Subject: Folding camera drone for survey crews

Hello,

We map quarries, bridges and power lines. Our two-person crews travel by van and by passenger flight. We need a folding quadcopter with a stabilised camera gimbal, and expect to take 600 a year.

It will carry a full-frame camera 100 mm wide, 74 mm high and 42 mm deep. With its 24 mm lens (68 mm across, 51 mm long) the camera weighs 475 g. It has two M3 threads in each side, 58 mm apart vertically, and runs on 12 V. The camera must look from straight down to 25 degrees up and pan 150 degrees each way. The horizon must stay level in a 30 degree bank. Panning should reach 150 degrees a second within 0.2 s. Crews also fly other payloads of up to 3 kg, and swap them by hand in the field.

With the camera fitted we want a take-off mass of 6.54 kg and half an hour in hover on 610 W. Our chargers serve 21.6 V lithium-ion packs. Each pack must stay under the airlines' 160 Wh limit.

With its arms folded and its propellers off, the aircraft must go into a case 560 mm square inside. It must stand on its own legs with the camera fitted. It works in drizzle and dust, so please aim at IP43.

The works cost should stay below 6,000 euros without the camera, and tooling should pay for itself within two years.

The maker is an ordinary aircraft-equipment firm. It has machining, sheet-metal work, printing and assembly in house. Its regular suppliers offer castings, forgings, extrusions, tube work, composites, plastic and rubber mouldings, stampings, springs, cut foam, circuit boards and surface treatment.

Regards,
Head of field operations

---

**1. What half an hour and 3 kg ask for**

- Energy: 610 W × 0.5 h = 305 Wh.
- Lift: I estimate 7.5 kg with the camera. Replacing the 1.4 kg of gimbal and camera with a 3 kg payload makes 9.1 kg, or 22 N per rotor.
- Gusts and climb need about 1.8 times that. The structure is sized for 41 N per rotor at 4,500 rpm.

**2. Arms that fold flat, like a pinwheel**

Arms folding downward lose: the rotor lies 310 mm from its hinge, but the hinge is only 259 mm above the ground. So each arm turns 135 degrees about a vertical pin. The folded pod's centre lies 219 mm from the centreline. With its 33 mm radius, the folded square is 2 × 252 = 504 mm.

The boom rises 45 mm in an S-bend. Without the rise it would strike the next corner's latch when folded; with it, it clears the latch and passes about 10 mm above the plate ear.

**3. Large, slow propellers**

Ideal hover power falls as diameter grows, so an 18 inch propeller would need 17% more than a 21 inch one. The motors lean by 3 degrees, which brings the closest axes to 644 mm apart at blade height. A 24 inch propeller would leave only 34 mm between discs there; at 533 mm the gap is about 110 mm.

Estimated hover torque is 0.45 N·m at 3,000 rpm, and 0.54 N·m with full payload. The direct-drive outrunner is rated at 0.6 N·m. At 260 rpm per volt it makes 0.037 N·m per ampere, so 30 A gives the 1.1 N·m peak. Two 688 bearings carry each rotor.

**4. Booms set by vibration, not strength**

At the root's mouth the load is 41 N × 0.252 m = 10.3 N·m. A 32 × 1.5 mm tube sees only 10 MPa. But hover excites the arm 50 to 55 times a second. A 28 mm tube of the same wall has 66% of the stiffness and would bring the arm's resonance down toward that range. With 32 mm I estimate 63 Hz vertically and 68 Hz sideways, still to be tested.

Moulded carbon of the same section would save about 0.04 kg per boom, 0.16 kg in all. It needs a hollow lay-up for each of 2,400 booms a year. The cost aim decides for bent 6061 tube, heat-treated after bending.

**5. A hinge without play**

Thrust puts 41 N × 0.31 m = 12.7 N·m on the hinge. If the 6 mm pin took it alone, its two bushes, 25.8 mm apart between centres, would each carry 492 N, or 14 MPa. Fork, root and latch are milled from 7075. The latch has an 8 degree wedge, which takes up wear and is too flat to be pushed open. Disc springs give friction, so a folded arm stays put while the aircraft is upright. Whether their 470 N also hold it on its side must be worked out.

**6. The drive sits under its motor**

A drive in the chassis would send three phase leads through every hinge. In the pod, it needs two power leads and a small data cable. The pod is glass-filled nylon, with webs between its cover bosses and wall to stiffen the roof. The cover is die-cast aluminium, because it takes the drive's estimated 2 W into the rotor's wash.

**7. A box made of two plates**

A cast body would need a large tool for 600 pieces a year. Two laser-cut 1.5 mm plates need none. Four forks hold them 42 mm apart, and a moulded shell screwed to both is their shear web.

**8. Two packs for the airline**

One 305 Wh pack breaks the 160 Wh limit. Each of two packs has twelve cells: 12 × 3.6 V × 3.65 Ah = 158 Wh. They slide in from the rear under the handle. A rib in each bay keeps out a reversed pack.

**9. Three equal gimbal motors**

Geared servos would add backlash. Each axis has a 0.1 N·m direct motor, two 6803 bearings and a hollow shaft for the wires. The roll axis slopes by 35 degrees. A level one would make the pan arm reach 61.5 mm back and 107.5 mm down, instead of 47 and 62.

The slope costs range: 45 degrees of roll levels the horizon to asin(sin 45° × cos 35°) = 35 degrees.

Balanced axes need torque mainly to accelerate. Pan is the worst: about 1.1 kg at 0.07 m radius is 0.0054 kg·m². At 13 rad/s² that takes 0.07 N·m. Roll and tilt turn less mass.

**10. Payloads changed by hand**

Six silicone dampers carry a dovetail socket rated for 3 kg. A cam lever clamps the payload's shoe, and a separate sprung catch stops it sliding out if the lever is forgotten.

**11. Legs**

Three times the laden weight gives 67 N per leg. At the knuckle's mouth this makes 4.7 N·m, or 81 MPa in the 10 × 1 mm 7075 tube. Landing pushes the leg against its stop pin, and a push-button lock holds it both ways.

**12. Wires, compass and rain**

Spare turns of the loom lie inside each boom and pay out when it folds. If a lead chafed through there, the packs' fuses alone would still pass 120 A, which heats a 14 AWG lead by some 20 K a second. So each boom's feed has its own 30 A blade fuse on the power board. It carries the drive's 30 A peak, yet at 60 A it opens within 5 s, when the lead has warmed by about 25 K.

The compass sits in one leg's foot, away from the motor currents. Foam gaskets close the chassis joints, and meshes cover its vents and drain.

**How the pieces are made**

- Laser-cut: chassis plates, hub links, gimbal covers. Laser-cut and bent: isolator plates.
- Milled: forks, roots, latches, hubs, leg brackets and knuckles, dovetail parts, pan arm, yoke, camera cradles.
- Turned, with milling where needed: motor bases and bells, shafts, gimbal housings, cams, lock buttons.
- Moulded, with draft: shell, deck, handle, pods, cones, lenses, blades, pack cases. Rubber-moulded: feet, dampers.
- Die-cast: pod covers. Bent tube: booms. Sawn tube: legs. Die-cut: foam gaskets. Coiled wire: latch, button and catch springs. Made by the board supplier: power, drive, pack and gimbal boards.
- Bought: motor cores, bearings, cells, computer, radios, connectors, fuses, camera.

**Assembly and service**

1. Build motors into pods; bond pod and root to the boom; draw in and solder the loom; close the cover.
2. Pin each arm to its fork.
3. Fit the electronics and shell on the bottom plate, then arms and legs.
4. Close with the top plate and deck. Hang the isolator.
5. Build the gimbal modules, join them by arm and yoke, and fit the camera.
6. Slide in payload and packs, fit the handle, and test without propellers.
7. Screw on propellers balanced on the bench.

Each propeller comes off with four screws. Two screws open a pod. A worn pack is replaced whole, because its case is welded.

**Check against the brief**

| Target | Verdict |
|---|---|
| 600 a year | Not shown: the processes suit it, but the machine hours for 2,400 each of forks, roots and latches must be worked out |
| Camera fit, 12 V | Met: 100 mm between the cradles, holes 58 mm apart; the supply gives 5 A, and gimbal and camera draw 4.6 A at most |
| Straight down to 25° up | Met: 90° down, 30° up |
| Pan 150° each way | Met: 170° |
| Level in a 30° bank | Met: 35° looking ahead; looking sideways, tilt levels it to 30° |
| 150°/s within 0.2 s | To be tested; 0.07 of 0.1 N·m |
| 3 kg payload, changed by hand | Lift and dampers to be tested |
| 6.54 kg | Missed: about 7.5 kg |
| 610 W | Missed: about 36 A × 21.6 V = 778 W |
| Half an hour | Missed: 315 Wh / 778 W = 24 minutes, with the packs run empty |
| 21.6 V, under 160 Wh | Met: 158 Wh per pack |
| 560 mm case | Met: 504 mm, propellers off |
| Stands with camera fitted | Met: 63 − 37 = 26 mm under the level camera |
| IP43 | To be tested |
| 6,000 euros, tooling in two years | Not costed; bent booms and untooled plates serve it, but works cost and tooling payback must be reckoned before release |

A weak spot still open:

- The lens swings 6 mm above the floor, so the camera should be tilted down only on flat ground or in the air. The legs must grow longer, unless the buyer agrees to that rule; his answer isn't in yet.

**Too heavy, with booms that may shake**

The model that follows has neither of these changes yet. The arm's test, the costing and the buyer's answers on weight, flight time and the camera's ground clearance hold up its release.

- Aluminium and stout booms cost flight time. At 6.54 kg hover would take 778 W × (6.54 / 7.5)^1.5 = 634 W, so the brief asks for 0.96 kg less and a slightly larger propeller. Carbon booms give only 0.16 kg: will the buyer pay for more, or accept 24 minutes?
- The arm's resonance lies only some 8 Hz above laden hover, and bursts of thrust pass through it. A cracked boom drops the aircraft, so an arm must endure runs up to 4,500 rpm with an unbalanced propeller, or get a stiffer, heavier boom.

design.py (build123d, millimetres) builds the pieces and their assembly, and ends with product, the parts list, where each made piece names the folder of its shop programs. Its other words: bodies: what moves as one, the first standing still; joins: how the copies of a body hold; joints: a tree, each at 0 in the pose drawn; stops: copies that meet at the end of a range; springs: their two ends; cables: drawn only; order: each copy with the way it comes from, and how far; show: about six seconds of the product at work; limbs: a latch, tab or flap that bends as part of its piece; carries: the load of its use; yearly: how many are made in a year; spec: the ratings, loads, sizes and flows of such a product; drives: what moves each axis; tools: tool points with their payload; balances: it walks, flies, swims or balances. Part 1 of 5:

FILE: design.py
"""Folding industrial quadcopter with a three-axis camera gimbal. The nose points to -y."""

import functools
from math import asin, atan2, copysign, cos, degrees, hypot, radians, sin, sqrt, tan

from build123d import *


# Shop standards
DRAFT, CAST_DRAFT = 1, 7
LEAD_IN = 0.3
CLEAR = {1.6: 1.7, 2: 2.2, 2.5: 2.7, 3: 3.4}  # clearance drills
CLINCH_HOLE = 4.2  # M3 self-clinching nuts and standoffs
PILOT = {2.2: 1.8, 2.9: 2.3}  # for tapping screws
GLUE = 0.1  # on the diameter of a bonded tube or bush
SEAT_PRESS = 0.01  # of a ball bearing in aluminium
PIN_PRESS = 0.02  # a dowel's hole is reamed so much under its size

# Chassis: four like corners, each turned 90 degrees from the last
CORNERS = range(4)
BOOM_Z = 259
FORK_H = 42
PLATE_T = 1.5
FLOOR_Z, ROOF_Z = BOOM_Z - FORK_H / 2, BOOM_Z + FORK_H / 2
DECK_Z = ROOF_Z + PLATE_T
PLATE_HALF, EAR_REACH, EAR_HALF, EAR_R = 95, 157, 28, 9
HATCH, HATCH_R = 122, 15  # opening in the top plate
RIM_FOAM, RIM_FOAM_W, RIM_GAP = 1.5, 3, 1  # gaskets on both rims of the shell, squeezed by a third
FORK_FOAM, FORK_FOAM_GAP, FORK_FOAM_W, FORK_FOAM_LOW = 4, 2.4, 28, -13  # gaskets between shell and forks
HATCH_FOAM, HATCH_FOAM_W, HATCH_GROOVE = 1, 3.5, 0.7  # gasket under the deck
SHELL_HALF, SHELL_WALL, SHELL_H = 92, 1.6, FORK_H - 2 * RIM_GAP
SHELL_SCREW, SHELL_SCREW_HOLE, SHELL_BOSS, SHELL_RIB = (44, 86), 3.1, 6, 3  # two bosses a wall are screwed to both plates, so that the shell is their shear web
DRAIN_AT, DRAIN_D, MESH_T = (-22, -72), 5, 0.2  # the bay drains and breathes through a mesh
NOSE_Y, NOSE_D, NOSE_DROP = -95, 18, 19  # the bulge under the satellite antenna
PORT_X, PORT_Z, PORT = 15, 12.5, (18, 8)
LOOM_Y, LOOM_D, LOOM_BORE, LOOM_WAY = -3, 19, 7.5, (10, 18)  # the way through fork and shell passes an XT60 plug
HARNESS_AT, GROMMET_HOLE, COMPASS_AT, LEAD_HOLE, THIN_LEAD = (-76, 30), 10, (76, 44), 8, 1.4

# Boom hinge: x runs out along the boom from the face on which the root closes
JOINT_R = 140
FORK_L, FORK_SIDE, FORK_BACK = 36, 14, -22
HINGE, HINGE_PIN, FOLD = (8, -19), 6, 135
FORK_SCREWS = [(-32, -18), (-32, 10), (-4.5, 10), (-4.5, -22)]
FORK_VENT, FORK_VENT_D, FORK_WINDOW = (-18.5, -4), 20, (18, 28)  # through both plates and the hinge-side wall
EAR_SLOT_AT, EAR_SLOT = (6.5, 6.5), (30, 11)  # lightens both plates beyond the fork
BUSH_D, BUSH_L, BUSH_FLANGE, ROOT_PLAY = 8, 6, (12, 1), 0.3
DRAG_D, DRAG_H, DRAG_SHIM = 12, 2.2, 1.6  # three disc springs under a washer
DRAG_SEAT_D, DRAG_SEAT = DRAG_D + 0.5, BUSH_FLANGE[1] + DRAG_H + DRAG_SHIM - ROOT_PLAY  # the well holds springs and washer even when they are free
LUG_RAMP, LUG_RAMP_ANGLE = 2, 30  # the lugs' lead-in, which presses the washer down by 0.65
ROOT_H, ROOT_HALF, ROOT_WAIST, ROOT_PAD, ROOT_BLOCK, ROOT_L, ROOT_D = 35, 17.5, 17, 18.5, 28, 67, 34.6
ROOT_BORE, ROOT_MOUTH, ROOT_GAP, SOCKET_DEPTH, ROOT_SCREW_X = 28, 1, 15, 42, 56
ROOT_POCKET_AT, ROOT_POCKET = (12.5, 2), (19, 24, 2)  # lighten the root above and below
LUG_GAP = ROOT_H + 2 * ROOT_PLAY
CATCH, CATCH_PIN, HOOK_WEDGE, HOOK_FLOOR, HEEL_GAP = (16, 21), 5, 8, 17, 0.4
LATCH, LATCH_PIN, LATCH_H, LATCH_GAP = (-10, 20), 4, 24, 24.4
LATCH_TAIL, LATCH_INNER, LATCH_OUTER = 24, 3.6, 7.5
LATCH_SWING = degrees(atan2(LATCH_INNER, LATCH_TAIL) + asin((LATCH[1] - FORK_SIDE) / hypot(LATCH_TAIL, LATCH_INNER)))
SPRING_X, SPRING_D, SPRING_WIRE, SPRING_FREE, FORK_SEAT, LATCH_SEAT = -28, 7, 0.7, 19.5, 3, 2
SPRING_L = LATCH[1] + LATCH_INNER - FORK_SIDE + FORK_SEAT + LATCH_SEAT

BOOM_D, BOOM_WALL = 32, 1.5
MOTOR_R, RISE, CANT = 458.5, 45, 3
BEND_R, BEND_ANGLE, BEND_START = 80, 29, 75
BOOM_START = ROOT_L - SOCKET_DEPTH
SLOPE_L = (RISE - 2 * BEND_R * (1 - cos(radians(BEND_ANGLE)))) / sin(radians(BEND_ANGLE))
BEND_END = BEND_START + 2 * BEND_R * sin(radians(BEND_ANGLE)) + SLOPE_L * cos(radians(BEND_ANGLE))
POD_X = MOTOR_R - JOINT_R
SLACK_TURNS, SLACK_R, SLACK_SPAN = 3, 9, (0.17, 0.8)  # the loom lies coiled over this share of the boom

# Motor pod: its origin lies where the boom's axis meets the motor's
POD_D, POD_TOP, POD_WALL, POD_ROOF = 65, 19, 2.2, 3
NECK_D, NECK_END, NECK_SEAT, NECK_PAD = BOOM_D + 4, -91, -43, (37.6, 12)
NECK_SCREWS, KEEL_SCREW, NECK_POCKET = (-83, -58), -50, (7, 0.5)
NECK_SCREW_R, NECK_SCREW_L, ROOT_SCREW_L = NECK_PAD[0] / 2 - NECK_POCKET[1], 4.5, 4  # the screws in a boom are blunt and short, to spare the loom
POD_WINDOW_Z, POD_WINDOW_D = 8.5, 10
PHASE_HOLE, PHASE_HOLE_D, PHASE_WIRE, PHASE_CIRCLE = (20.5, 0), 11, 3, 4.6  # for 16 AWG silicone wire
LIMITER_D, LIMITER_PRESS, LIMITER_FLANGE = 5, 0.07, (7.5, 0.8)  # metal sleeves take the motor screws' load off the nylon
COVER_T, COVER_LIP, COVER_SCREWS = 1.5, (1.5, 1), [(-4, 23), (-4, -23)]
POD_WEB, POD_WEB_LIFT = (1.6, 8), 0.5  # webs tie the cover's bosses to the wall and stiffen the roof under the motor; they end above the board
COVER_SEAT, COVER_LEDGE = 0.4, 1.5  # cone and lens are glued on a ledge round their windows
CONE_X, CONE_TOP, CONE_TIP_X, CONE_TIP_R, CONE_H, CONE_WALL = -12, (15, 10), -6.5, 6.5, 33, 1.5
ROD_D, ROD_L = 8.6, 28  # an antenna stands upright in each cone
LIGHT_X, LIGHT, LIGHT_H = 16.5, (11.5, 20), 10
DRIVE_D, DRIVE_Z, BOARD_T, DRIVE_NOTCH = 59, 2.5, 1.6, (-23.5, 3)  # the antenna's lead passes the notch
HEAT_PAD, HEAT_PADS = (16, 8, 3), [(-1, 15.5), (-1, -15.5)]  # drawn free; they pass the drive's heat to the cover
DRIVE_PADS = {"plus": (-21, 4), "minus": (-21, -4), "can": (-20, 12.3), "phases": [(16, -6.2), (16, 0), (16, 6.2)]}

# Rotor motor, measured up from the pod
BASE_D, BASE_T, BASE_H, BASE_CIRCLE = 51, 6, 24, 32
BASE_PILOT, BASE_PILOT_L = 20, 2
BASE_WAY_D, BASE_WAY_CIRCLE = 30, 57  # air and phase leads pass between four arms
STATOR_D, STATOR_BORE, STATOR_Z, STATOR_H, SLOTS, POLES = 48, 22, 11, 13, 24, 28
ROTOR_BEARING = (8, 16, 5)  # 688
BELL_D, BELL_BORE, BELL_SKIRT, BELL_UNDER, BELL_RIM, BELL_H = 56, 53, 10, 27, 29, 36
BELL_VENTS, BELL_VENT_D, BELL_VENT_CIRCLE = 6, 11.5, 39
BELL_HOLLOW = (13, 42, 3)  # in its underside
SHAFT_SEAT, SHAFT_PRESS, SHAFT_THREAD, SPIGOT_D = 8.5, 0.03, 11, 10
SHAFT_HOLLOW = (5, 22)
WAVE_T = 0.5

# Propeller, 21 x 7 inch
HUB_T, HUB_BOSS, HUB_PAD, HUB_CIRCLE, PIVOT_R, PIVOT_D, PIVOT_L = 3, 4, 1.5, 18, 28, 5, 12
HUB_HOLE_CIRCLE, HUB_HOLE_D = 32, 9  # two holes lighten the hub
LINK_T, LINK_WAIST, LINK_HOLE, BLADE_WASHER, BLADE_SPRING, BLADE_BOSS = 1.5, 6.6, PIVOT_D + 0.05, 0.5, 1.1, 14
BLADE_H = PIVOT_L - HUB_PAD - BLADE_SPRING - LINK_T - 2 * BLADE_WASHER
BLADE_Z = BELL_H + HUB_T + HUB_PAD + BLADE_WASHER + BLADE_H / 2
BLADE_NOSE, BLADE_TAIL, BLADE_PARTING = 0.1, 0.6, -0.6  # the parting's land on the round nose, and the thinnest trailing edge that fills
BLADE_ARCH = 0.03  # share of the chord by which the section is bowed up, so that its face is hollow
# share of the chord, and the shares of the thickness that lie above and below the bowed chord there
BLADE_SECTION = ((0, 0, 0), (0.012, 0.2, 0.12), (0.05, 0.39, 0.21), (0.15, 0.66, 0.24), (0.35, 0.83, 0.17), (0.65, 0.62, 0.06), (0.92, 0.27, 0.03), (1, 0, 0))
# along the blade, leading edge, trailing edge, height of the leading edge, pitch angle, thickness, land at the leading and at the trailing edge, arch
BLADE_SPAN = [(*station, BLADE_NOSE, BLADE_TAIL, BLADE_ARCH) for station in ((40, 16, -27, 2.4, 22, 4.6), (55, 17.5, -28, 2.4, 19, 4.2), (78, 18, -27, 2, 15, 3.6), (112, 16, -25, 1.5, 11.5, 3),
                                                                             (150, 13, -21, 0.5, 9, 2.5), (188, 9, -17, -0.5, 7.5, 2.1), (218, 4, -14, -1.5, 6.5, 1.7), (238.5, -3, -12, -2, 6, 1.3))]
BLADE_SHANK = [(1, 6.5, -6.5, BLADE_PARTING, 0, 6.4, 5.2, 5.2, 0), (10, 7, -8.5, -0.4, 3, 6.4, 4.6, 4.6, 0), (19, 10, -15, 0.9, 14.5, 6.2, 2.5, 2.6, 0), (30, 14, -24, 2, 21.5, 5, 0.7, 0.9, BLADE_ARCH / 2), BLADE_SPAN[0]]
SHANK_SLOTS, SHANK_SLOT_X, SHANK_SLOT = [(2.5, 0.5), (-2.5, -0.6)], 15, (17, 1.6)  # core the shank out from below: place across it, and height of the roof
PROP_ANGLES = (-31, 36, -27, 29)

LEG_AT, LEG_Z, FOOT_AT = 102, 221, 158.5
LEG_D, LEG_WALL, LEG_PIN, STOP_PIN = 10, 1, 4, 3
LEG_OUT = FOOT_AT - LEG_AT
LEG_LEAN = degrees(atan2(LEG_OUT, LEG_Z))
LEG_SPLAY = degrees(atan2(LEG_OUT, hypot(LEG_OUT, LEG_Z)))
FOOT_TILT = degrees(atan2(sqrt(2) * LEG_OUT, LEG_Z))
LEG_FOLD = 90 + LEG_LEAN
KNUCKLE_W, KNUCKLE_R, KNUCKLE_HALF, KNUCKLE_SOCKET = 12, 12, 7, (16, 30)
KNUCKLE_WAY, KNUCKLE_WAY_D, LEAD_SLEEVE_L, COMPASS = 13.5, 6, 3, (7.9, 20)  # the compass lies in the foot of one leg, far from the motor currents
CLOCK_PIN, CLOCK_PIN_L, CLOCK_HOLE, CLOCK_AT = 2, 4, 2.05, 7  # bonded cross pins, so far from the tube's ends, key it to the knuckle and the compass to it
STOP_R, STOP_ANGLE, STOP_SLOT, STOP_L = 7.5, 30, 3.2, 30
COLLAR_D, COLLAR_L, COLLAR_BITE, BUTTON_D, BUTTON_L, BUTTON_CUP, BUTTON_TRAVEL, LOCK_PLAY = 6, 8, 3.5, 8, 8, 4, 4, 0.1  # the push-button lock on the stop pin
BUTTON_SPRING_D, BUTTON_SPRING_WIRE, BUTTON_SPRING_FREE = 5.5, 0.5, 10.5
CHEEK_IN, CHEEK_OUT, CHEEK_R, CHEEK_GAP, BRACKET_T = 4, 9, 12.5, 12.3, 3
BRACKET_POCKET = (6.2, 20, 6.5)  # lightens the thick cheek from above
BRACKET_TOP = FLOOR_Z - PLATE_T - LEG_Z
FOOT_H, FOOT_FLOOR = 21, 4
LEG_L = sqrt(2 * LEG_OUT ** 2 + LEG_Z ** 2) - KNUCKLE_SOCKET[0] - FOOT_FLOOR

# Deck, hood and handle
DECK_T, RUNNER_W, RUNNER_H, DECK_HALF, DECK_REAR = 1.6, 4, 1.4, 92, 86
RUNNER_X, DECK_SCREW_Y = (16, 74), (72, 42)
HOOD_H, HOOD_REAR, HOOD_WALL, SADDLE_H = 23, -68.5, 2, 10
VENT_X, VENT = (20, 32, 44), (9, 3)
VENT_MESH = (36, 5)  # behind each row of vents
MAST_Z, MAST_THREAD, JACK_L = 12, 6.35, 7.5  # SMA, 1/4-36
HANDLE_H, HANDLE_HALF, HANDLE_WALL, HANDLE_UNDER = 79, 26, 1.7, 58.5
POST_X, POST_Y, POST_D, POST_H, POST_FLOOR = 104.5, 18, 10, 29, 3

# Battery packs, 6S2P of 21700 cells
PACK_W, PACK_L, PACK_H, PACK_WALL, TUB_H = 86, 152, 55, 1.5, 33
SEAM_BEAD, SEAM_BAND, SEAM_RAMP, TONGUE_W = 0.9, 2, 1.1, 1.1  # the walls swell at the seam, where they part into tongue and skirt
PACK_X, PACK_Y, PACK_Z = 45, 8, DECK_Z + DECK_T + RUNNER_H
CELL_D, CELL_L, CELL_PITCH, CELL_Y, HOLDER_H, HOLDER_T = 21.2, 70, 22.4, 5, 46, 7
HOLDER_LIP, HOLDER_WINDOW, HOLDER_X = 1, 14, 32  # the lip stops the cells, and keeps the links off their shoulders
LINK_SHEET, LINK_DIMPLE = 0.3, (6, 9)  # the dimples reach through the lip's windows to the terminals
CELL_ROWS = [CELL_Y + CELL_PITCH * (i - 2.5) for i in range(6)]
CELL_Z = PACK_WALL + HOLDER_H / 2
CELL_TOP = CELL_Z + (CELL_PITCH + CELL_D) / 2
PLUG_Z, PLUG_NOSE, PLUG_Y, PLUG_EARS, PLUG_SEAT = 8.5, (20, 7), -69, 17, 7.5
SOCKET_Y, PACK_SOCKET, SOCKET_SCREWS, SOCKET_LEADS, SOCKET_TAIL = -75, (32, 14, 17), 11, 4.5, (15, 6, 3)
SOCKET_FOAM, SOCKET_RECESS, SOCKET_PLAY = (29.6, 11.6, 1), 0.7, 0.6  # a gasket under each socket and the receiver, and the gap round a socket in the hood
TAB_Y, TAB, TAB_PROUD, TAB_ROOT, TAB_T, TAB_SWING = -41, (16, 11), 3.5, -5, 2, 6.4
BARB_W, BARB_ANGLE, BARB_PLAY, WELL_DEPTH, WELL_WALL = 8, 12, 1.3, 6.8, 1.4  # the latch hooks over a lip on the handle with 1 mm to spare, and lies in a closed well
KEY_WAY, KEY_RIB_Y, KEY_RIB_L = (4.5, 4), 22, 30  # a rebate along one edge and a rib in each bay keep a reversed pack out
PLUG_BODY, PLUG_SEAL = (26, 8, 11), 1.3
THERMISTOR, THERMISTORS = (8, 4, 0.8), [(-18, CELL_ROWS[1]), (-18, CELL_ROWS[3])]
GRIP_DEPTH, GRIP_DRAFT, GRILLE_DEPTH = 5.7, 5, 0.6
KEY_Y, KEY, KEY_TAIL_X = 50, (24, 14, 0.5), -5  # on-off key with its lamp
TAB_PEGS, TAB_PEG, TAB_PEG_HEAD, TAB_PEG_SINK = [(-4.5, 0), (4.5, 0)], 3, (4.4, 0.7), 0.4  # the lid's pegs are hot-staked into countersinks in the leaf
TONGUE_H, TONGUE_PLAY, DIRECTOR_H, DIRECTOR_ANGLE = 1.5, 0.1, 0.4, 60  # the energy director in the lid's rebate melts into the play above the tub's tongue
BURST_AT, BURST_HOLE, BURST_DISC = (25, -54), 14, (20, 0.3)  # lets a failing cell's gas out
GAUGE_BOARD, GAUGE_Y, GAUGE_T = (70, 66), CELL_Y + 1.5 * CELL_PITCH, 1  # pack management board
GAUGE_SCREWS = [(x, y * CELL_PITCH / 2) for x in (-HOLDER_X, HOLDER_X) for y in (-1, 1)]
STRIP_T = 1.4  # the main leads are sleeved copper strips 10 x 1, soldered flat on the board
GAUGE_PADS = {"cells plus": (-29, 24), "cells minus": (-29, -24), "plug plus": (29, 24), "plug minus": (29, -24),
              "left taps": (-31.5, 0), "right taps": (31.5, -3.8), "data": (31.5, 3.8), "key": (7, KEY_Y - GAUGE_Y)}

# Electronics
POWER_HALF, POWER_CORNER, STANDOFF_H, STANDOFFS = 60, 74, 25, (52, 29)
POWER_Z = FLOOR_Z - PLATE_T + STANDOFF_H
BOOM_PLUG_R, FEED_PLUG, XT60_PINS = 66, (18, -28), (-8, 3.6)
FUSE, FUSE_X, FUSE_PINS = (7, 16, 17), -15, (1.7, 5)  # one in each boom's feed, placed from its plug
POWER_PADS = {"payload": (-54, 4), "computer": (0, 54), "payload data": (18, 54), "data": (0, -54), "can": (0, 14)}  # the CAN socket is placed from its boom plug, to alternate sides
COMPUTER, COMPUTER_SCREWS = (60, 80, 19), 20
RADIO, RADIO_X, MODEM, MODEM_Y, MODULE_SCREWS = (30, 50, 12), 60, (50, 28, 10), 72, 18
RECEIVER, RECEIVER_Y = (*PACK_SOCKET[:2], 6), -78

# Isolator and dovetail mount
ISO_T, ISO_BEND_R, ISO_ANGLE, ISO_ARMS, ISO_W = 2, 2, 50, (90, 210, 330), 44
ISO_UPPER_R, ISO_UPPER_HOLE, ISO_EDGE, ISO_DROP, ISO_SCREWS = 56, 12, 8, 17, (38, 12)
DAMPER_SPAN, DAMPER_SIDE, DAMPER_NECK, DAMPER_D = 22, 14, 7, 15
ISO_LOWER_HOLE = ISO_UPPER_HOLE + (DAMPER_SPAN * cos(radians(ISO_ANGLE)) - ISO_DROP) / sin(radians(ISO_ANGLE))
ISO_LOWER_R = ISO_UPPER_R + (ISO_UPPER_HOLE - ISO_LOWER_HOLE) * cos(radians(ISO_ANGLE)) - DAMPER_SPAN * sin(radians(ISO_ANGLE))
ISO_Z = FLOOR_Z - PLATE_T
MOUNT_Z = ISO_Z - ISO_DROP - ISO_T
MOUNT, MOUNT_SCREWS = (56, 52, 12), (22, 11)
MOUNT_POCKETS = {(12, 5): [(-10.5, -16), (10.5, -16), (0, 16)], (7, 10): [(-22.5, 20), (22.5, 20), (22.5, -20)]}  # by diameter and depth; they lighten it
DOVETAIL_NECK, DOVETAIL_H, DOVETAIL_ANGLE, DOVETAIL_LIFT = 27, 5.5, 60, 0.4
NOSE_TAPER, NOSE_TAPER_L, ENTRY = 30, 8, 1.2  # lead-ins of tongue and mouth
SHOE_W, SHOE_L, SHOE_T, SHOE_GAP, SHOE_SINK, SHOE_HOLE = 50, MOUNT[1] - 0.2, 4.5, 0.5, 3, 10
KEY_PIN_Y, KEY_PIN, KEY_PIN_L, KEY_GROOVE, TONGUE_BRIDGE = -19, 3, 8, (4.2, 2.6), 7  # the pin keeps a reversed shoe out
CAM_D, CAM_L, CAM_THROW, CAM_SWING, CAM_SHAFT, CAM_SHAFT_L, CAM_WINDOW = 7, 16, 0.5, 60, 4, 50, (16.4, 14)
CAM_Z = DOVETAIL_H - MOUNT[2] - SHOE_GAP + CAM_D / 2 + CAM_THROW * cos(radians(CAM_SWING)) - 0.03  # locked, the cam presses the tongue down on its flanks
CAM_RESERVE = 22  # degrees past that, in which it takes up play and wear
LEVER_L, LEVER_T, LEVER_GAP, LEVER_LUG = 18, 5, 0.5, (6, 1.5)
CAM_HOLE_L = CAM_SHAFT_L - LEVER_T - LEVER_GAP + 1
PAWL_AT, PAWL_PIN, PAWL_T, PAWL_REACH, PAWL_SWING = (-22, -5), 4, 7.8, 14, 14
RAMP_ANGLE, RAMP_DEPTH, RAMP_FROM, RAMP_TOP = 30, 6.5, 5.3, -1.6  # by which the shoe lifts the catch on its way in
PAWL_SPRING_AT, PAWL_SPRING_D, PAWL_SPRING_WIRE, PAWL_SPRING_L, PAWL_SPRING_FREE = 9, 4, 0.5, 7, 9
CONTACT_SCREWS, CONTACT_Z, CONTACT_BLOCK, CONTACT_PAD = 10, -3.5, (34, 8, 41), (20, 8, 3)

# Gimbal: three like motor modules; z runs from the housing's face toward its cap
TILT_Z, ROLL_SLOPE, ROLL_FACE, TILT_FACE = 63, 35, 79.5, -61
CROSS_Y = -18  # the camera hangs so far ahead of the pan axis that it balances the roll motor
DRUM_D, HOUSING_L, DRUM_L, CAP_WALL, CAP_ROOF, CAP_POST, DRUM_WAIST = 48, 23.5, 30, 0.8, 1, 4.8, 0.8
PAN_Z = MOUNT_Z - MOUNT[2] - SHOE_GAP - SHOE_T - DRUM_L
GIMBAL_BEARING, BEARING_Z, PILOT_D = (17, 26, 5), (-8, -1.5), 30  # 6803
TORQUER_D, TORQUER_GAP_D, TORQUER_Z, TORQUER_H = 40, 25.5, 8, 8
CLIP_Z, CLIP_SLOT, SPINDLE_END, SPINDLE_BORE = 18, 1.1, 21.5, 13.5
FLANGE_D, FLANGE_Z, FLANGE_T, FLANGE_CIRCLE = 29.5, -12.5, 4, 23
RING_T, HUB_RIM, HUB_BACK, HUB_SINK = 6, -6.5, -18.5, -15
SCALLOP_R, SCALLOP_D, SCALLOP_ANGLES = 14, 18, (57, 123, 237, 303)  # lighten the housing's wall
HUB_POCKET_R, HUB_POCKET_W, HUB_POCKET_SPAN, HUB_POCKET_FLOOR = 19.2, 6.2, 110, -17  # lighten the hubs of pan arm and yoke
TIE_R, WIRE_SLOT, GROOVE_FLOOR, GROOVE_FILM, STATOR_SCREW_Z, CAP_HOLE, CAP_HOLE_Y = 22, 4.2, 20.9, (8, 0.15), 10, 10, 13
PAN_STOP_R, PAN_STOP_PIN, PAN_STOP_L = 19, 3, 10  # two pins meet at 171 degrees either way, and spare the wires
TILT_STOPS = (-95, 35)  # three more such pins end the tilt
WIRE_FLOOR, RING_SLOT, RING_SLOT_DEPTH, YOKE_SLOT, CHANNEL_DEPTH = -16.5, (19, 33), 3.5, 32, 14.5  # open wire ways, into which a finished harness is laid
POTTING_SPAN, POTTING_H, STRAND = (16, 23), 4, 1  # holds the wires, so that they twist in the spindle only
SERVO_D, SERVO_T, SERVO_HOLE, SERVO_EARS, SERVO_SCREWS = 38.8, 1, 10, (45.8, 6), [(-21.6, 0), (21.6, 0)]  # driver board
SERVO_PADS, SERVO_NOTCH = {"in": (0, 11.5), "out": (0, -12), "phases": (-12.5, 0), "sensor": (12.5, 1)}, (-15, -11)
ARM_W, ARM_FOOT, RISER, RISER_CHANNEL, ARM_COVER, ARM_COVER_Z = 24, 24.6, (23, 35), (16, 25, 9), (25, 32), -22.5
YOKE_H, YOKE_LEFT, YOKE_RIGHT, YOKE_ARM, YOKE_BLEND = 18, -70, 87, 8.5, 30
YOKE_SCREWS, SHEET_T, COVER_THREAD = [(-58, 30), (-58, 43)], 1, 5
IDLER_BEARING, IDLER_X = (5, 11, 5), 79.5  # 685
IDLER_SEAT = IDLER_BEARING[1] - SEAT_PRESS
CAMERA, CAMERA_X, CAMERA_Y, CAMERA_SCREWS = (100, 42, 74), 10, 22, 29
LENS_D, LENS_L, LENS_Z, LENS_NOSE = 68, 51, 1.5, (60, 9)
USB_C, CONTROL_PLUG, ANGLED_PLUG, CAMERA_PORT_X, CAMERA_PORT_Z = (8.3, 2.5, 6.5), (9.6, 6.8, 7), (14, 8, 8), -30, 7  # USB-C, and Micro-Fit for power and shutter, on the back
CRADLE_T, POT_D, POT_H, POT_WALL, POT_POST = 2.5, 40, 17, 1.5, 8
IMU, IMU_Y, IMU_ROOM, CRADLE_WELL, CRADLE_NOTCH = (14, 10, 3), 14.5, (44, 3), -19.5, (6.2, 3.5)  # between the motor cradle and the camera
CRADLE_WIRES, CRADLE_POTTING = HUB_BACK - CRADLE_T + 1.5, (5.5, 9)
WEIGHT_D, WEIGHT_H, WEIGHT_HOLE = POT_D - 2 * POT_WALL - GLUE, 10, 9.5  # balances the tilt motor about the roll axis
POCKET_R, POCKET_D, POCKET_DEPTH, POCKET_ANGLES = 17.5, 10, 7.5, (228, 305)  # lighten the motor cradle

# Bought units
SHOULDER_HEAD, SHOULDER_NECK = {4: (3.5, 3), 5: (4.5, 4)}, {4: (1.1, 1.5), 5: (1.5, 2)}  # radius and length, by the shoulder's diameter
EXTERNAL_CIRCLIP_T = 1  # ring thickness
EXTERNAL_CIRCLIP_LUG = 3.8  # height of the lugs, across the ring
EXTERNAL_CIRCLIP_B = 2.3  # ring's width opposite the gap
EXTERNAL_CIRCLIP_HOLE = 1.7  # plier holes
EXTERNAL_CIRCLIP_WIDE = 3.4  # width of a lug, along the ring
EXTERNAL_CIRCLIP_GROOVE = 16.2  # groove diameter
EXTERNAL_CIRCLIP_GAP = 3.3  # gap between the lugs, fitted

UP, DOWN = (Align.CENTER, Align.CENTER, Align.MIN), (Align.CENTER, Align.CENTER, Align.MAX)
CUT = Mode.SUBTRACT


# ---------------------------------------------------------------- sketches and features

def polar(r, angle):
    return r * cos(radians(angle)), r * sin(radians(angle))


def circle_of(d, count, first=0):
    return [polar(d / 2, first + i * 360 / count) for i in range(count)]


def four(x, y):
    return [(x, y), (-x, y), (-x, -y), (x, -y)]


def at_corner(k, u, v, *radius):
    """A point given along and across the boom of corner k, in the chassis."""
    (a, b), (c, d) = polar(u, 45 + 90 * k), polar(v, 135 + 90 * k)
    return (a + c, b + d, *radius)


def level(z):
    return Plane.XY.offset(z)


def underside(z):
    """Looks down from height z; y is mirrored."""
    return Plane((0, 0, z), (1, 0, 0), (0, 0, -1))


def shifted(plane, *by):
    return Plane(plane.from_local_coords(by), plane.x_dir, plane.z_dir)


def figure(corners, plane=Plane.XY):
    """A closed outline through corners (x, y) or (x, y, radius)."""
    with BuildSketch(plane) as outline:
        Polygon(*[corner[:2] for corner in corners], align=None)
        for x, y, *radius in corners:
            if radius:
                fillet(outline.vertices().sort_by_distance((x, y, 0))[0], radius[0])
    return outline.sketch


def octagon(half, diagonal, radius):
    across = half * sqrt(2) - diagonal
    return [at_corner(k, diagonal, side * across, radius) for k in CORNERS for side in (-1, 1)]


def panel(w, l, radius, plane=Plane.XY):
    with BuildSketch(plane) as outline:
        RectangleRounded(w, l, radius)
    return outline.sketch


def hull(circles, plane=Plane.XY):
    """The outline that a band takes round circles (x, y, radius), listed anticlockwise."""
    touches = []
    for (x, y, r), (u, v, s) in zip(circles, circles[1:] + circles[:1]):
        out = degrees(atan2(v - y, u - x) + asin((r - s) / hypot(u - x, v - y))) - 90
        touches += [Vector(x, y) + Vector(polar(r, out)), Vector(u, v) + Vector(polar(s, out))]
    with BuildSketch(plane) as outline:
        Polygon(*touches, align=None)
        for x, y, r in circles:
            with Locations((x, y)):
                Circle(r)
    return outline.sketch


def eye(plane, width, reach, both=False, blends=(3.2, 3.2)):
    """A gimbal drum's outline, blended into a bar that runs along y."""
    with BuildSketch(plane) as outline:
        Circle(DRUM_D / 2)
        Rectangle(width, reach * (2 if both else 1), align=(Align.CENTER, Align.CENTER if both else Align.MIN))
        for side, blend in zip((-1, 1), blends):
            fillet([v for v in outline.vertices() if abs(v.X - side * width / 2) < 0.01 and abs(v.Y) < DRUM_D / 2], blend)
    return outline.sketch


def holes(places, d, depth, plane=Plane.XY):
    """Plain holes from a plane into the work below it."""
    with Locations(plane), Locations(*places):
        Cylinder(d / 2, depth, align=DOWN, mode=CUT)


def drill_point(d):
    return d / 2 / tan(radians(59))


def lead_ins(places, d, plane=Plane.XY, by=LEAD_IN):
    with Locations(plane), Locations(*places):
        Cone(d / 2, d / 2 + by, by, align=DOWN, mode=CUT)


def pegs(places, d, height, plane=Plane.XY, draft=DRAFT, mode=Mode.ADD):
    """Moulded bosses or core pins that rise from a plane and narrow as they go."""
    with Locations(plane), Locations(*places):
        Cone(d / 2, d / 2 - height * tan(radians(draft)), height, align=UP, mode=mode)


def facets(planes, inset=0):
    """The solid that lies behind all of the planes (point, outward direction)."""
    with BuildPart() as solid:
        Box(400, 400, 400)
        for point, out in planes:
            split(bisect_by=Plane(point, z_dir=out).offset(-inset), keep=Keep.BOTTOM)
    return solid.part


def turned(profile):
    """A piece that is nothing but its profile (radius, z)."""
    with BuildPart() as piece:
        revolve(figure(profile, Plane.XZ), Axis.Z)
    return piece.part


def ring(bore, outside, height):
    with BuildPart() as piece:
        Cylinder(outside / 2, height, align=UP)
        Cylinder(bore / 2, height, align=UP, mode=CUT)
    return piece.part


# ---------------------------------------------------------------- chassis

FORK_HOLES = [at_corner(k, JOINT_R + x, y) for k in CORNERS for x, y in FORK_SCREWS]
DECK_SCREWS = four(RUNNER_X[1], DECK_SCREW_Y[1]) + four(RUNNER_X[0], DECK_SCREW_Y[0])[:2]
POSTS = four(POST_X, POST_Y)
SHELL_SCREWS = four(*SHELL_SCREW) + four(*reversed(SHELL_SCREW))
SOCKET_SEATS = [(-PACK_X, SOCKET_Y), (PACK_X, SOCKET_Y), (0, RECEIVER_Y)]
SOCKET_EARS, GASKET_HOLE = [(-SOCKET_SCREWS, 0), (SOCKET_SCREWS, 0)], 3.2
SOCKET_HOLES = [(x + ear, y) for x, y in SOCKET_SEATS for ear, _ in SOCKET_EARS]
MODULE_HOLES = [*four(COMPUTER_SCREWS, COMPUTER_SCREWS), *[(RADIO_X, s * MODULE_SCREWS) for s in (-1, 1)], *[(s * MODULE_SCREWS, MODEM_Y) for s in (-1, 1)]]


def chassis_plate():
    """What both plates share: a square with an ear over each hinge."""
    neck = PLATE_HALF * sqrt(2) - EAR_HALF
    with BuildSketch() as outline:
        add(figure([at_corner(k, *p) for k in CORNERS for p in ((neck, -EAR_HALF, 8), (EAR_REACH, -EAR_HALF, EAR_R), (EAR_REACH, EAR_HALF, EAR_R), (neck, EAR_HALF, 8))]))
        with Locations(*FORK_HOLES):
            Circle(CLEAR[3] / 2, mode=CUT)
        with Locations(*SHELL_SCREWS):
            Circle(SHELL_SCREW_HOLE / 2, mode=CUT)
        for (x, y), d in ((HINGE, HINGE_PIN + 0.2), (FORK_VENT, FORK_VENT_D)):
            with Locations(*[at_corner(k, JOINT_R + x, y) for k in CORNERS]):
                Circle(d / 2, mode=CUT)
        with PolarLocations(JOINT_R, 4, 45), Locations(EAR_SLOT_AT):
            SlotOverall(*EAR_SLOT, rotation=90, mode=CUT)
    return outline.sketch


def make_bottom_plate():
    with BuildPart() as plate:
        extrude(chassis_plate(), PLATE_T)
        top = level(PLATE_T)
        holes(MODULE_HOLES, CLEAR[3], PLATE_T, top)
        holes(four(*STANDOFFS) + four(*ISO_SCREWS), CLINCH_HOLE, PLATE_T, top)
        holes([HARNESS_AT], GROMMET_HOLE, PLATE_T, top)
        holes([COMPASS_AT], LEAD_HOLE, PLATE_T, top)
        holes([DRAIN_AT], DRAIN_D, PLATE_T, top)
    return plate.part


def make_top_plate():
    with BuildPart() as plate:
        with BuildSketch():
            add(chassis_plate())
            RectangleRounded(2 * (POST_X + 6.5), 2 * (POST_Y + 8), 6)  # ears for the handle
            with Locations((0, NOSE_Y)):
                Circle(NOSE_D / 2)
            RectangleRounded(HATCH, HATCH, HATCH_R, mode=CUT)
            with Locations(*SOCKET_SEATS):
                SlotOverall(*SOCKET_TAIL[:2], mode=CUT)
        extrude(amount=PLATE_T)
        top = level(PLATE_T)
        holes(DECK_SCREWS + POSTS, CLINCH_HOLE, PLATE_T, top)
        holes(SOCKET_HOLES, CLEAR[3], PLATE_T, top)
    return plate.part


def shell_outline(inset):
    return octagon(SHELL_HALF - inset, JOINT_R - FORK_L - FORK_FOAM_GAP - inset, 8 - inset)


def shell_body(inset):
    with BuildPart() as body:
        extrude(figure(shell_outline(inset), level(SHELL_H)), -SHELL_H, taper=DRAFT)
        with BuildPart() as nose:
            pegs([(0, -NOSE_Y)], NOSE_D - 2 * inset, NOSE_DROP - inset, underside(SHELL_H))
            fillet(nose.edges().sort_by(Axis.Z)[0], 5 - inset)
    return body.part


def shell_notches():
    """Open toward the top, so that the boom looms are laid in."""
    with BuildPart() as notches:
        for k in CORNERS:
            side = Plane(Rot(0, 0, 45 + 90 * k) * Location(Plane.YZ.offset(JOINT_R - FORK_L - FORK_FOAM_GAP)))
            low, half = (SHELL_H - LOOM_WAY[1]) / 2, LOOM_WAY[0] / 2
            extrude(figure([(LOOM_Y - half, low, 4), (LOOM_Y + half, low, 4), (LOOM_Y + half + 1, SHELL_H), (LOOM_Y - half - 1, SHELL_H)], side), 4, both=True)
    return notches.part


def shell_pilots(face):
    """The core pins of the bosses, which meet half way."""
    with BuildPart() as pins:
        pegs(SHELL_SCREWS, PILOT[2.9] + 0.1, FORK_H / 2, face, DRAFT / 2)
    return pins.part


def make_shell():
    """Its bosses stand on both plates, and so set the squeeze of the gaskets."""
    along, out = SHELL_SCREW
    wall = SHELL_HALF - 1
    with BuildPart() as shell:
        add(shell_body(0))
        add(shell_body(SHELL_WALL), mode=CUT)
        add(shell_notches(), mode=CUT)
        pegs(SHELL_SCREWS, SHELL_BOSS, SHELL_H + RIM_GAP, draft=DRAFT / 2)
        pegs(SHELL_SCREWS, SHELL_BOSS, RIM_GAP, underside(0))
        with BuildSketch() as ribs, PolarLocations(0, 4), Locations((out, -along), (out, along)):
            Rectangle(wall - out, SHELL_RIB, align=(Align.MIN, Align.CENTER))
        extrude(ribs.sketch, SHELL_H, taper=DRAFT / 2)
        for face in (level(-RIM_GAP), underside(SHELL_H + RIM_GAP)):
            add(shell_pilots(face), mode=CUT)
        with BuildSketch(Plane.XZ.offset(SHELL_HALF)), Locations((PORT_X, PORT_Z)):
            SlotOverall(*PORT)
        extrude(amount=-4, mode=CUT)
    return shell.part


def with_nose(corners, nose_r):
    foot, tip = corners[5][1], NOSE_Y - nose_r
    return corners[:6] + [(-nose_r, foot, 1), (-nose_r, tip, nose_r - 0.1), (nose_r, tip, nose_r - 0.1), (nose_r, foot, 1)] + corners[6:]


def hatch_outline(out):
    return [(x, y, HATCH_R + out) for x, y in four(HATCH / 2 + out, HATCH / 2 + out)]


FLOOR_GASKET = octagon(SHELL_HALF, JOINT_R - FORK_L, 8), shell_outline(RIM_FOAM_W)
RIM_GASKET = with_nose(FLOOR_GASKET[0], NOSE_D / 2), with_nose(FLOOR_GASKET[1], NOSE_D / 2 - 3)
FORK_GASKET = [(side * FORK_FOAM_W / 2, z, 1) for side, z in ((1, SHELL_H / 2), (-1, SHELL_H / 2), (-1, FORK_FOAM_LOW), (1, FORK_FOAM_LOW))]
FORK_GASKET_WAY = [(x, y, 4) for x, y in four(LOOM_WAY[0] / 2, LOOM_WAY[1] / 2)]
HATCH_GASKET = hatch_outline(HATCH_FOAM_W), hatch_outline(0)
SOCKET_GASKET = [[(x, y, radius) for x, y in four(w / 2, l / 2)] for (w, l, _), radius in ((SOCKET_FOAM, 1), (SOCKET_TAIL, 2.8))]


def band(outside, inside, height):
    with BuildPart() as piece:
        extrude(figure(outside), height)
        extrude(figure(inside), height, mode=CUT)
    return piece.part


def make_rim_gasket():
    return band(*RIM_GASKET, RIM_FOAM)


def make_floor_gasket():
    return band(*FLOOR_GASKET, RIM_FOAM)


def make_fork_gasket():
    """Shuts the shell's notch round the end of the loom's sleeve."""
    return band(FORK_GASKET, FORK_GASKET_WAY, FORK_FOAM)


def make_hatch_gasket():
    return band(*HATCH_GASKET, HATCH_FOAM)


def make_socket_gasket():
    """Shuts the top plate's slot and screw holes under a pack socket or the receiver."""
    with BuildPart() as gasket:
        add(band(*SOCKET_GASKET, SOCKET_FOAM[2]))
        holes(SOCKET_EARS, GASKET_HOLE, SOCKET_FOAM[2], level(SOCKET_FOAM[2]))
    return gasket.part


HOOD_FRONT = (0, -PLATE_HALF, 0), (0, -20, 1)


def hood(inset):
    """The faceted hood over the pack sockets, with a saddle for the antenna."""
    outside = [((0, 0, HOOD_H), (0, 0, 1)), ((0, HOOD_REAR, 0), (0, 38, 1)), HOOD_FRONT, ((0, -94, 12), (0, -2, 3)), ((0, 0, -inset), (0, 0, -1))]
    saddle = [((0, 0, SADDLE_H), (0, 0, -1))]
    for side in (-1, 1):
        outside += [((side * PLATE_HALF, 0, 0), (side * 23, 0, 16)), ((side * 57, -PLATE_HALF, 0), (side, -2, 1))]
        saddle += [((side * 15, 0, SADDLE_H), (side * 13, 0, -7))]
    with BuildPart() as body:
        add(facets(outside, inset))
        add(facets(saddle, -inset), mode=CUT)
        pegs([(0, NOSE_Y)], NOSE_D - 2 * inset, MAST_Z - inset)
    return body.part


def deck_room():
    """All that is open from below: the hood's inside, its vents, the ways for the sockets, room for screw heads, and the gasket's groove."""
    with BuildPart() as room:
        add(hood(HOOD_WALL))
        add(band(hatch_outline(HATCH_FOAM_W + 0.5), hatch_outline(-0.5), HATCH_GROOVE))
        with Locations(*[(side * x, -PLATE_HALF + 1) for side in (-1, 1) for x in VENT_X]):
            Box(VENT[0], 5, VENT[1], align=UP)
        for side in (-1, 1):
            extrude(panel(PACK_SOCKET[0] + 2 * SOCKET_PLAY, 6, 0.5, Plane((side * PACK_X, HOOD_REAR - 1.5, 0))), PACK_SOCKET[2] + 0.5, taper=DRAFT)
        with Locations(*[(x, y) for x, y in FORK_HOLES if -PLATE_HALF < y < HOOD_REAR and abs(x) < 85]):
            Cylinder(3.6, 2.2, align=UP)
        pegs([(x, y) for x, y in SHELL_SCREWS if y > HOOD_REAR], 6.5, DECK_T)
    return room.part


def make_deck():
    with BuildPart() as deck:
        corner = (JOINT_R - FORK_L) * sqrt(2) - 1
        right = [(corner + HOOD_REAR - 1, HOOD_REAR - 1), (DECK_HALF, DECK_HALF - corner, 6), (DECK_HALF, corner - DECK_HALF, 6), (corner - DECK_REAR, DECK_REAR, 6)]
        extrude(figure(right + [(-x, *rest) for x, *rest in reversed(right)]), DECK_T)
        add(hood(0))
        top = DECK_T + RUNNER_H
        for side in (-1, 1):  # the packs slide on four runners, between three rails
            extrude(panel(RUNNER_W, 142, 1.5, Plane((side * RUNNER_X[0], PACK_Y, DECK_T))), RUNNER_H)
            extrude(panel(RUNNER_W, 120, 1.5, Plane((side * RUNNER_X[1], 0, DECK_T))), RUNNER_H)
            extrude(panel(2, 78, 0.8, Plane((side * (PACK_X + PACK_W / 2 + 0.7), 0, DECK_T))), top + 2, taper=DRAFT)
            extrude(panel(KEY_WAY[0] + 0.5, KEY_RIB_L, 1.5, Plane((side * PACK_X - PACK_W / 2 + KEY_WAY[0] / 2 - 0.75, KEY_RIB_Y, DECK_T))), RUNNER_H + KEY_WAY[1] - 0.5, taper=DRAFT)
        extrude(panel(2 * PACK_X - PACK_W, 142, 1.5, Plane((0, PACK_Y, DECK_T))), top - 1, taper=DRAFT)
        pegs(DECK_SCREWS, 9, RUNNER_H, level(DECK_T))
        add(deck_room(), mode=CUT)
        holes([(0, NOSE_Y)], MAST_THREAD + 0.25, HOOD_WALL, level(MAST_Z))
        with Locations(level(top)), Locations(*DECK_SCREWS):
            CounterSinkHole(CLEAR[3] / 2, 3.36, top, 90)
    return deck.part


def handle_arch(inset):
    right = [(101 - inset, 0), (100.4 - inset, 31, 20 - inset), (90.7 - inset, 62, 20 - inset), (77 - inset / 2, HANDLE_H - inset, 20 - inset)]
    return figure(right + [(-x, *rest) for x, *rest in reversed(right)], Plane.XZ)


def handle_room():
    """The arch that the packs pass through, and the hollow of the grip."""
    with BuildPart() as grip:
        extrude(panel(220, 2 * (HANDLE_HALF - HANDLE_WALL), 2), HANDLE_H, taper=DRAFT)
        Box(220, 200, HANDLE_UNDER, align=UP)
        extrude(handle_arch(HANDLE_WALL), 100, both=True, mode=Mode.INTERSECT)
    return grip.part


def make_handle():
    with BuildPart() as handle:
        extrude(panel(220, 2 * HANDLE_HALF, 2), HANDLE_H + 1, taper=DRAFT)
        extrude(handle_arch(0), 40, both=True, mode=Mode.INTERSECT)
        pegs(POSTS, POST_D + 0.6, POST_H)
        add(handle_room(), mode=CUT)
        for x in (-PACK_X, 0, PACK_X):  # ribs, which also keep the packs down
            extrude(panel(1.6, 2 * HANDLE_HALF - 4, 0.5, Plane((x, 0, HANDLE_H - 1))), HANDLE_UNDER - HANDLE_H + 1, taper=DRAFT / 2)
        lip, high = PACK_Y + TAB_Y + TAB[1] / 2 + BARB_PLAY + 0.1, 7
        for x in (-PACK_X, PACK_X):  # lips, over which the packs' latches hook
            extrude(figure([(lip, HANDLE_UNDER), (lip + 2, HANDLE_UNDER), (lip + 2, HANDLE_UNDER + high), (lip + high * tan(radians(BARB_ANGLE)), HANDLE_UNDER + high)], Plane.YZ.offset(x)), TAB[0] / 2, both=True)
        pegs([(x, -y) for x, y in POSTS], 6.8, POST_H - POST_FLOOR, underside(POST_H), 0.6, CUT)
        holes(POSTS, CLEAR[3], POST_FLOOR, level(POST_FLOOR))
    return handle.part


BOOM_PLUGS = [Rot(0, 0, 45 + 90 * k) * Pos(BOOM_PLUG_R, 0, 0) for k in CORNERS]
FEED_PLUGS = [Pos(side * FEED_PLUG[0], FEED_PLUG[1], 0) * Rot(0, 0, -90) for side in (-1, 1)]


def xt60_pin(plug, side):
    return tuple((plug * Pos(XT60_PINS[0], side * XT60_PINS[1], 0)).position)[:2]


def make_power_board():
    with BuildPart() as board:
        extrude(figure(octagon(POWER_HALF, POWER_CORNER, 2)), BOARD_T)
        top = level(BOARD_T)
        holes(four(*STANDOFFS), 3.2, BOARD_T, top)
        holes([xt60_pin(plug, side) for plug in BOOM_PLUGS + FEED_PLUGS for side in (-1, 1)], 2.7, BOARD_T, top)
        holes([tuple((plug * Pos(FUSE_X + x, y, 0)).position)[:2] for plug in BOOM_PLUGS for x, y in four(*FUSE_PINS)], 1.6, BOARD_T, top)
    return board.part

# ---------------------------------------------------------------- boom hinge

def make_fork():
    (hx, hy), (lx, ly) = HINGE, LATCH
    with BuildPart() as fork:
        extrude(figure([(-FORK_L, FORK_BACK, 3), (-14, FORK_BACK, 8), (-8, -EAR_HALF, 6), (hx + EAR_R, -EAR_HALF, 8.5), (hx + EAR_R, hy + EAR_R, 8.5), (0, hy + EAR_R, 4.2), (0, FORK_SIDE),
                        (lx + 5, FORK_SIDE, 4.2), (lx + 5, ly + 5, 4.8), (lx - 5, ly + 5, 4.8), (lx - 5, FORK_SIDE, 4.2), (-FORK_L, FORK_SIDE, 3)]), FORK_H / 2, both=True)
        Box(30, 80, LUG_GAP, align=(Align.MIN, Align.CENTER, Align.CENTER), mode=CUT)  # for the root
        end, ramp = hx + EAR_R, LUG_GAP / 2 + LUG_RAMP * tan(radians(LUG_RAMP_ANGLE))
        extrude(figure([(end - LUG_RAMP, -LUG_GAP / 2), (end, -ramp), (end, ramp), (end - LUG_RAMP, LUG_GAP / 2)], Plane.XZ), EAR_HALF, mode=CUT)  # lead-in
        with Locations((0, FORK_SIDE, 0)):
            Box(80, 20, LATCH_GAP, align=(Align.CENTER, Align.MIN, Align.CENTER), mode=CUT)  # for the latch
        extrude(figure([(x, y, 5) for x, y in ((-33.5, -11), (-25, -19.5), (-8, -19.5), (-3, -14.5), (-3, 3), (-11.5, 11.5), (-23, 11.5), (-33.5, 1))]), FORK_H, both=True, mode=CUT)
        holes([(LOOM_Y, 0)], LOOM_D, FORK_L, Plane.YZ)
        extrude(panel(*FORK_WINDOW, 4.2, Plane((FORK_VENT[0], -EAR_HALF, 0), (1, 0, 0), (0, 1, 0))), EAR_HALF + LOOM_Y - LOOM_D / 2, mode=CUT)
        holes([(SPRING_X, 0)], SPRING_D + 0.5, FORK_SEAT, Plane((0, FORK_SIDE, 0), (1, 0, 0), (0, 1, 0)))
        top = level(FORK_H / 2)
        for place, d in ((HINGE, HINGE_PIN - PIN_PRESS), (LATCH, LATCH_PIN - PIN_PRESS)):
            holes([place], d, FORK_H, top)
            lead_ins([place], d, top)
        holes(FORK_SCREWS, 3, 10, top)
        holes([(x, -y) for x, y in FORK_SCREWS], 3, 10, underside(-FORK_H / 2))
    return fork.part


def make_root():
    (hx, hy), (cx, cy) = HINGE, CATCH
    heel = Vector(HINGE) + Vector(polar(hx, 180 + FOLD))  # the gusset that lies on the fork when the boom is folded
    gusset, boss = -ROOT_WAIST - heel.Y, hx - 0.3
    with BuildPart() as root:
        with BuildSketch():
            add(figure([(0, -ROOT_HALF), *[(hx + x, hy + y) for x, y in (polar(boss, 186), polar(boss, 299))], (heel.X, heel.Y), (heel.X + gusset, -ROOT_WAIST, 5.2), (ROOT_BLOCK, -ROOT_PAD), (ROOT_BLOCK, ROOT_HALF),
                        (cx + 9, ROOT_HALF, 5.5), (cx + 3, cy + 5, 4), (cx - 3, cy + 5, 4), (cx - 9, ROOT_HALF, 5.5), (0, ROOT_HALF)]))
            with Locations(HINGE):
                Circle(boss)
        extrude(amount=ROOT_H / 2, both=True)
        with BuildSketch(Plane.YZ.offset(ROOT_BLOCK)):
            add(hull([(0, 0, ROOT_D / 2), (3 - ROOT_PAD, 3, 3), (3 - ROOT_PAD, -3, 3)]))  # with a flat for the screw
        extrude(amount=ROOT_L - ROOT_BLOCK)
        mouth = Plane.YZ.offset(ROOT_L)
        holes([(0, 0)], BOOM_D + GLUE, SOCKET_DEPTH, mouth)
        lead_ins([(0, 0)], BOOM_D + GLUE, mouth)
        holes([(0, 0)], ROOT_BORE, ROOT_L, mouth)
        lead_ins([(0, 0)], ROOT_BORE, Plane.YZ.reverse(), ROOT_MOUTH)  # spares the loom
        with Locations((0, HOOK_FLOOR, 0)):
            Box(2 * ROOT_BLOCK, 20, LATCH_GAP, align=(Align.CENTER, Align.MIN, Align.CENTER), mode=CUT)  # for the hook
        with Locations((0, -ROOT_PAD, 0)):
            Box(2 * ROOT_BLOCK, 20, ROOT_GAP, align=(Align.CENTER, Align.MAX, Align.CENTER), mode=CUT)  # between the bushes
        top, bottom = level(ROOT_H / 2), underside(-ROOT_H / 2)
        holes([HINGE], BUSH_D - PIN_PRESS, ROOT_H, top)
        for face, side, seat in ((top, 1, DRAG_SEAT), (bottom, -1, BUSH_FLANGE[1] - ROOT_PLAY)):
            holes([(hx, side * hy)], DRAG_SEAT_D, seat, face)
            lead_ins([(hx, side * hy)], BUSH_D - PIN_PRESS, face.offset(-seat))
            extrude(panel(*ROOT_POCKET[:2], 5.2, shifted(face, ROOT_POCKET_AT[0], side * ROOT_POCKET_AT[1], 0)), -ROOT_POCKET[2], mode=CUT)
        holes([CATCH], CATCH_PIN - PIN_PRESS, ROOT_H, top)
        lead_ins([CATCH], CATCH_PIN - PIN_PRESS, top)
        holes([(ROOT_SCREW_X, 0)], 3, ROOT_SCREW_L, Plane.XZ.offset(ROOT_PAD))
    return root.part


def make_latch():
    """About its pivot. The spring drives the hook's wedge onto the catch pin, which takes up all play; the wedge is too flat to be pushed back."""
    (x, y), side, top, tip = (CATCH[0] - LATCH[0], CATCH[1] - LATCH[1]), FORK_SIDE - LATCH[1] + HEEL_GAP, LATCH_INNER + 1.2, -1.8
    throat, hook = (x + CATCH_PIN / 2 / cos(radians(HOOK_WEDGE)) + (y - v) * tan(radians(HOOK_WEDGE)) for v in (top, tip))
    with BuildPart() as latch:
        extrude(figure([(-LATCH_TAIL, LATCH_INNER), (-7, LATCH_INNER, 3), (-4, side + 0.4, 3), (5.5, side + 0.4, 4), (7, side), (8.5, side), (11, LATCH_INNER, 3), (throat, top, 2.6),
                        (hook, tip), (hook + 2.3, tip), (hook + 8.7, LATCH_OUTER - 1.5), (hook + 8.7, LATCH_OUTER), (-LATCH_TAIL, LATCH_OUTER, 1.5)]), LATCH_H / 2, both=True)
        extrude(panel(17, 12, 3.2, Plane.XZ), 10, both=True, mode=CUT)  # window
        holes([(0, 0)], LATCH_PIN + 0.05, LATCH_H, level(LATCH_H / 2))
        holes([(SPRING_X - LATCH[0], 0)], SPRING_D + 0.5, LATCH_SEAT, Plane.XZ.offset(-LATCH_INNER))
    return latch.part


def make_latch_spring():
    return ring(SPRING_D - 2 * SPRING_WIRE, SPRING_D, SPRING_L)


# ---------------------------------------------------------------- boom and pod

def boom_line():
    run, lift = BEND_R * sin(radians(BEND_ANGLE)), BEND_R * (1 - cos(radians(BEND_ANGLE)))
    with BuildLine(Plane.XZ) as line:
        Line((BOOM_START, 0), (BEND_START, 0))
        RadiusArc((BEND_START, 0), (BEND_START + run, lift), -BEND_R)
        Line((BEND_START + run, lift), (BEND_END - run, RISE - lift))
        RadiusArc((BEND_END - run, RISE - lift), (BEND_END, RISE), BEND_R)
        Line((BEND_END, RISE), (POD_X + NECK_SEAT, RISE))
    return line.wire()


def make_boom(hand=1):
    """The holes for the pod's screws set the motor's cant."""
    with BuildPart() as boom:
        with BuildSketch(Plane.YZ.offset(BOOM_START)):
            Circle(BOOM_D / 2)
            Circle(BOOM_D / 2 - BOOM_WALL, mode=CUT)
        sweep(path=boom_line())
        holes([(ROOT_SCREW_X, 0)], 3.1, 3, Plane.XZ.offset(BOOM_D / 2))
        for places, angle in ((NECK_SCREWS, 0), ([KEEL_SCREW], -90)):
            holes([(x, 0) for x in places], PILOT[2.9], 3, Plane((POD_X, 0, RISE), (1, 0, 0), (0, *polar(1, angle + hand * CANT))).offset(BOOM_D / 2))
    return boom.part


def make_clockwise_boom():
    return make_boom(-1)


def pod_room():
    with BuildPart() as room:
        pegs([(0, 0)], POD_D - 2 * POD_WALL + 0.6, POD_TOP - POD_ROOF)
        pegs([(0, 0)], POD_D - 2 * POD_WALL + 0.6, NECK_D, underside(0), -DRAFT)
    return room.part


def pod_socket():
    """The bore that takes the boom, and the window from it into the drum."""
    with BuildPart() as socket:
        seat = Plane.YZ.offset(NECK_SEAT).reverse()
        pegs([(0, 0)], BOOM_D + GLUE, NECK_SEAT - NECK_END, seat, -DRAFT / 2)
        pegs([(0, 0)], BOOM_D - 2, 20, Plane.YZ.offset(NECK_SEAT))
        Cylinder(POD_D / 2 + 0.5, 2 * NECK_D, mode=CUT)
        pegs([(0, POD_WINDOW_Z)], POD_WINDOW_D, 8, Plane.YZ.offset(-POD_D / 2 - 2))
    return socket.part


def neck_screw_ways():
    with BuildPart() as ways:
        with Locations(Plane((0, NECK_PAD[0] / 2, 0), (1, 0, 0), (0, 1, 0))), Locations(*[(x, 0) for x in NECK_SCREWS]):
            Cylinder(NECK_POCKET[0] / 2, NECK_POCKET[1], align=DOWN)
            Cylinder(1.55, 5, align=DOWN)
    return ways.part


def make_pod():
    with BuildPart() as pod:
        pegs([(0, 0)], POD_D + 0.3, POD_TOP)
        fillet(pod.edges().sort_by(Axis.Z)[-1], 0.8)
        with BuildSketch(Plane.YZ.offset(NECK_END)):
            Circle(NECK_D / 2)
            w, h, root = NECK_PAD[0] / 2, NECK_PAD[1] / 2, NECK_D / 2 - 4
            add(figure([(w, 0), (w - 0.2, h), (root, h + 3), (-root, h + 3), (0.2 - w, h), (-w, 0), (0.2 - w, -h), (-root, -h - 3), (root, -h - 3), (w - 0.2, -h)]))
        extrude(amount=-NECK_END - 20)
        pegs([(KEEL_SCREW, 0)], NECK_POCKET[0], NECK_SCREW_R - BOOM_D / 2 + 1, underside(1 - BOOM_D / 2))
        holes([(KEEL_SCREW, 0)], 3.1, 5, underside(-NECK_SCREW_R))
        add(pod_room(), mode=CUT)
        add(pod_socket(), mode=CUT)
        add(neck_screw_ways(), mode=CUT)
        board_top = DRIVE_Z + BOARD_T
        pegs([(x, -y) for x, y in COVER_SCREWS], 5.4, POD_TOP - POD_ROOF - board_top, underside(POD_TOP - POD_ROOF))
        with BuildSketch(level(POD_TOP - POD_ROOF)), Locations(*[(x, y + copysign(POD_WEB[1] / 2, y)) for x, y in COVER_SCREWS]):
            Rectangle(*POD_WEB)
        extrude(amount=board_top + POD_WEB_LIFT + POD_ROOF - POD_TOP, taper=DRAFT)
        holes([(x, -y) for x, y in COVER_SCREWS], PILOT[2.2], 8, underside(board_top))
        top = level(POD_TOP)
        holes(circle_of(BASE_CIRCLE, 4, 45), LIMITER_D - LIMITER_PRESS, POD_ROOF, top)
        holes([(0, 0)], BASE_PILOT, POD_ROOF, top)
        holes([PHASE_HOLE], PHASE_HOLE_D, POD_ROOF, top)
    return pod.part


PHASE_WAYS = circle_of(PHASE_CIRCLE, 3, 240)


def make_phase_seal():
    """Drawn free; the hole squeezes it onto its three wires."""
    r = PHASE_HOLE_D / 2 + 0.3
    with BuildPart() as seal:
        add(turned([(0, 1), (r + 0.5, 1), (r + 0.5, 0), (r, 0), (r, -POD_ROOF), (r + 0.5, -POD_ROOF), (r - 0.5, -POD_ROOF - 1), (0, -POD_ROOF - 1)]))
        holes(PHASE_WAYS, PHASE_WIRE, POD_ROOF + 2, level(1))
    return seal.part


def cone_body(inset):
    """The bumper under the pod: upright outboard, raked inboard."""
    with BuildPart() as cone:
        with BuildSketch(), Locations((CONE_X, 0)):
            Ellipse(CONE_TOP[0] - inset, CONE_TOP[1] - inset)
        with BuildSketch(level(inset - CONE_H)), Locations((CONE_TIP_X, 0)):
            Ellipse(CONE_TIP_R - inset, CONE_TIP_R - 0.5 - inset)
        loft()
    return cone.part


def make_pod_cone():
    with BuildPart() as cone:
        add(cone_body(0))
        add(cone_body(CONE_WALL), mode=CUT)
    return cone.part
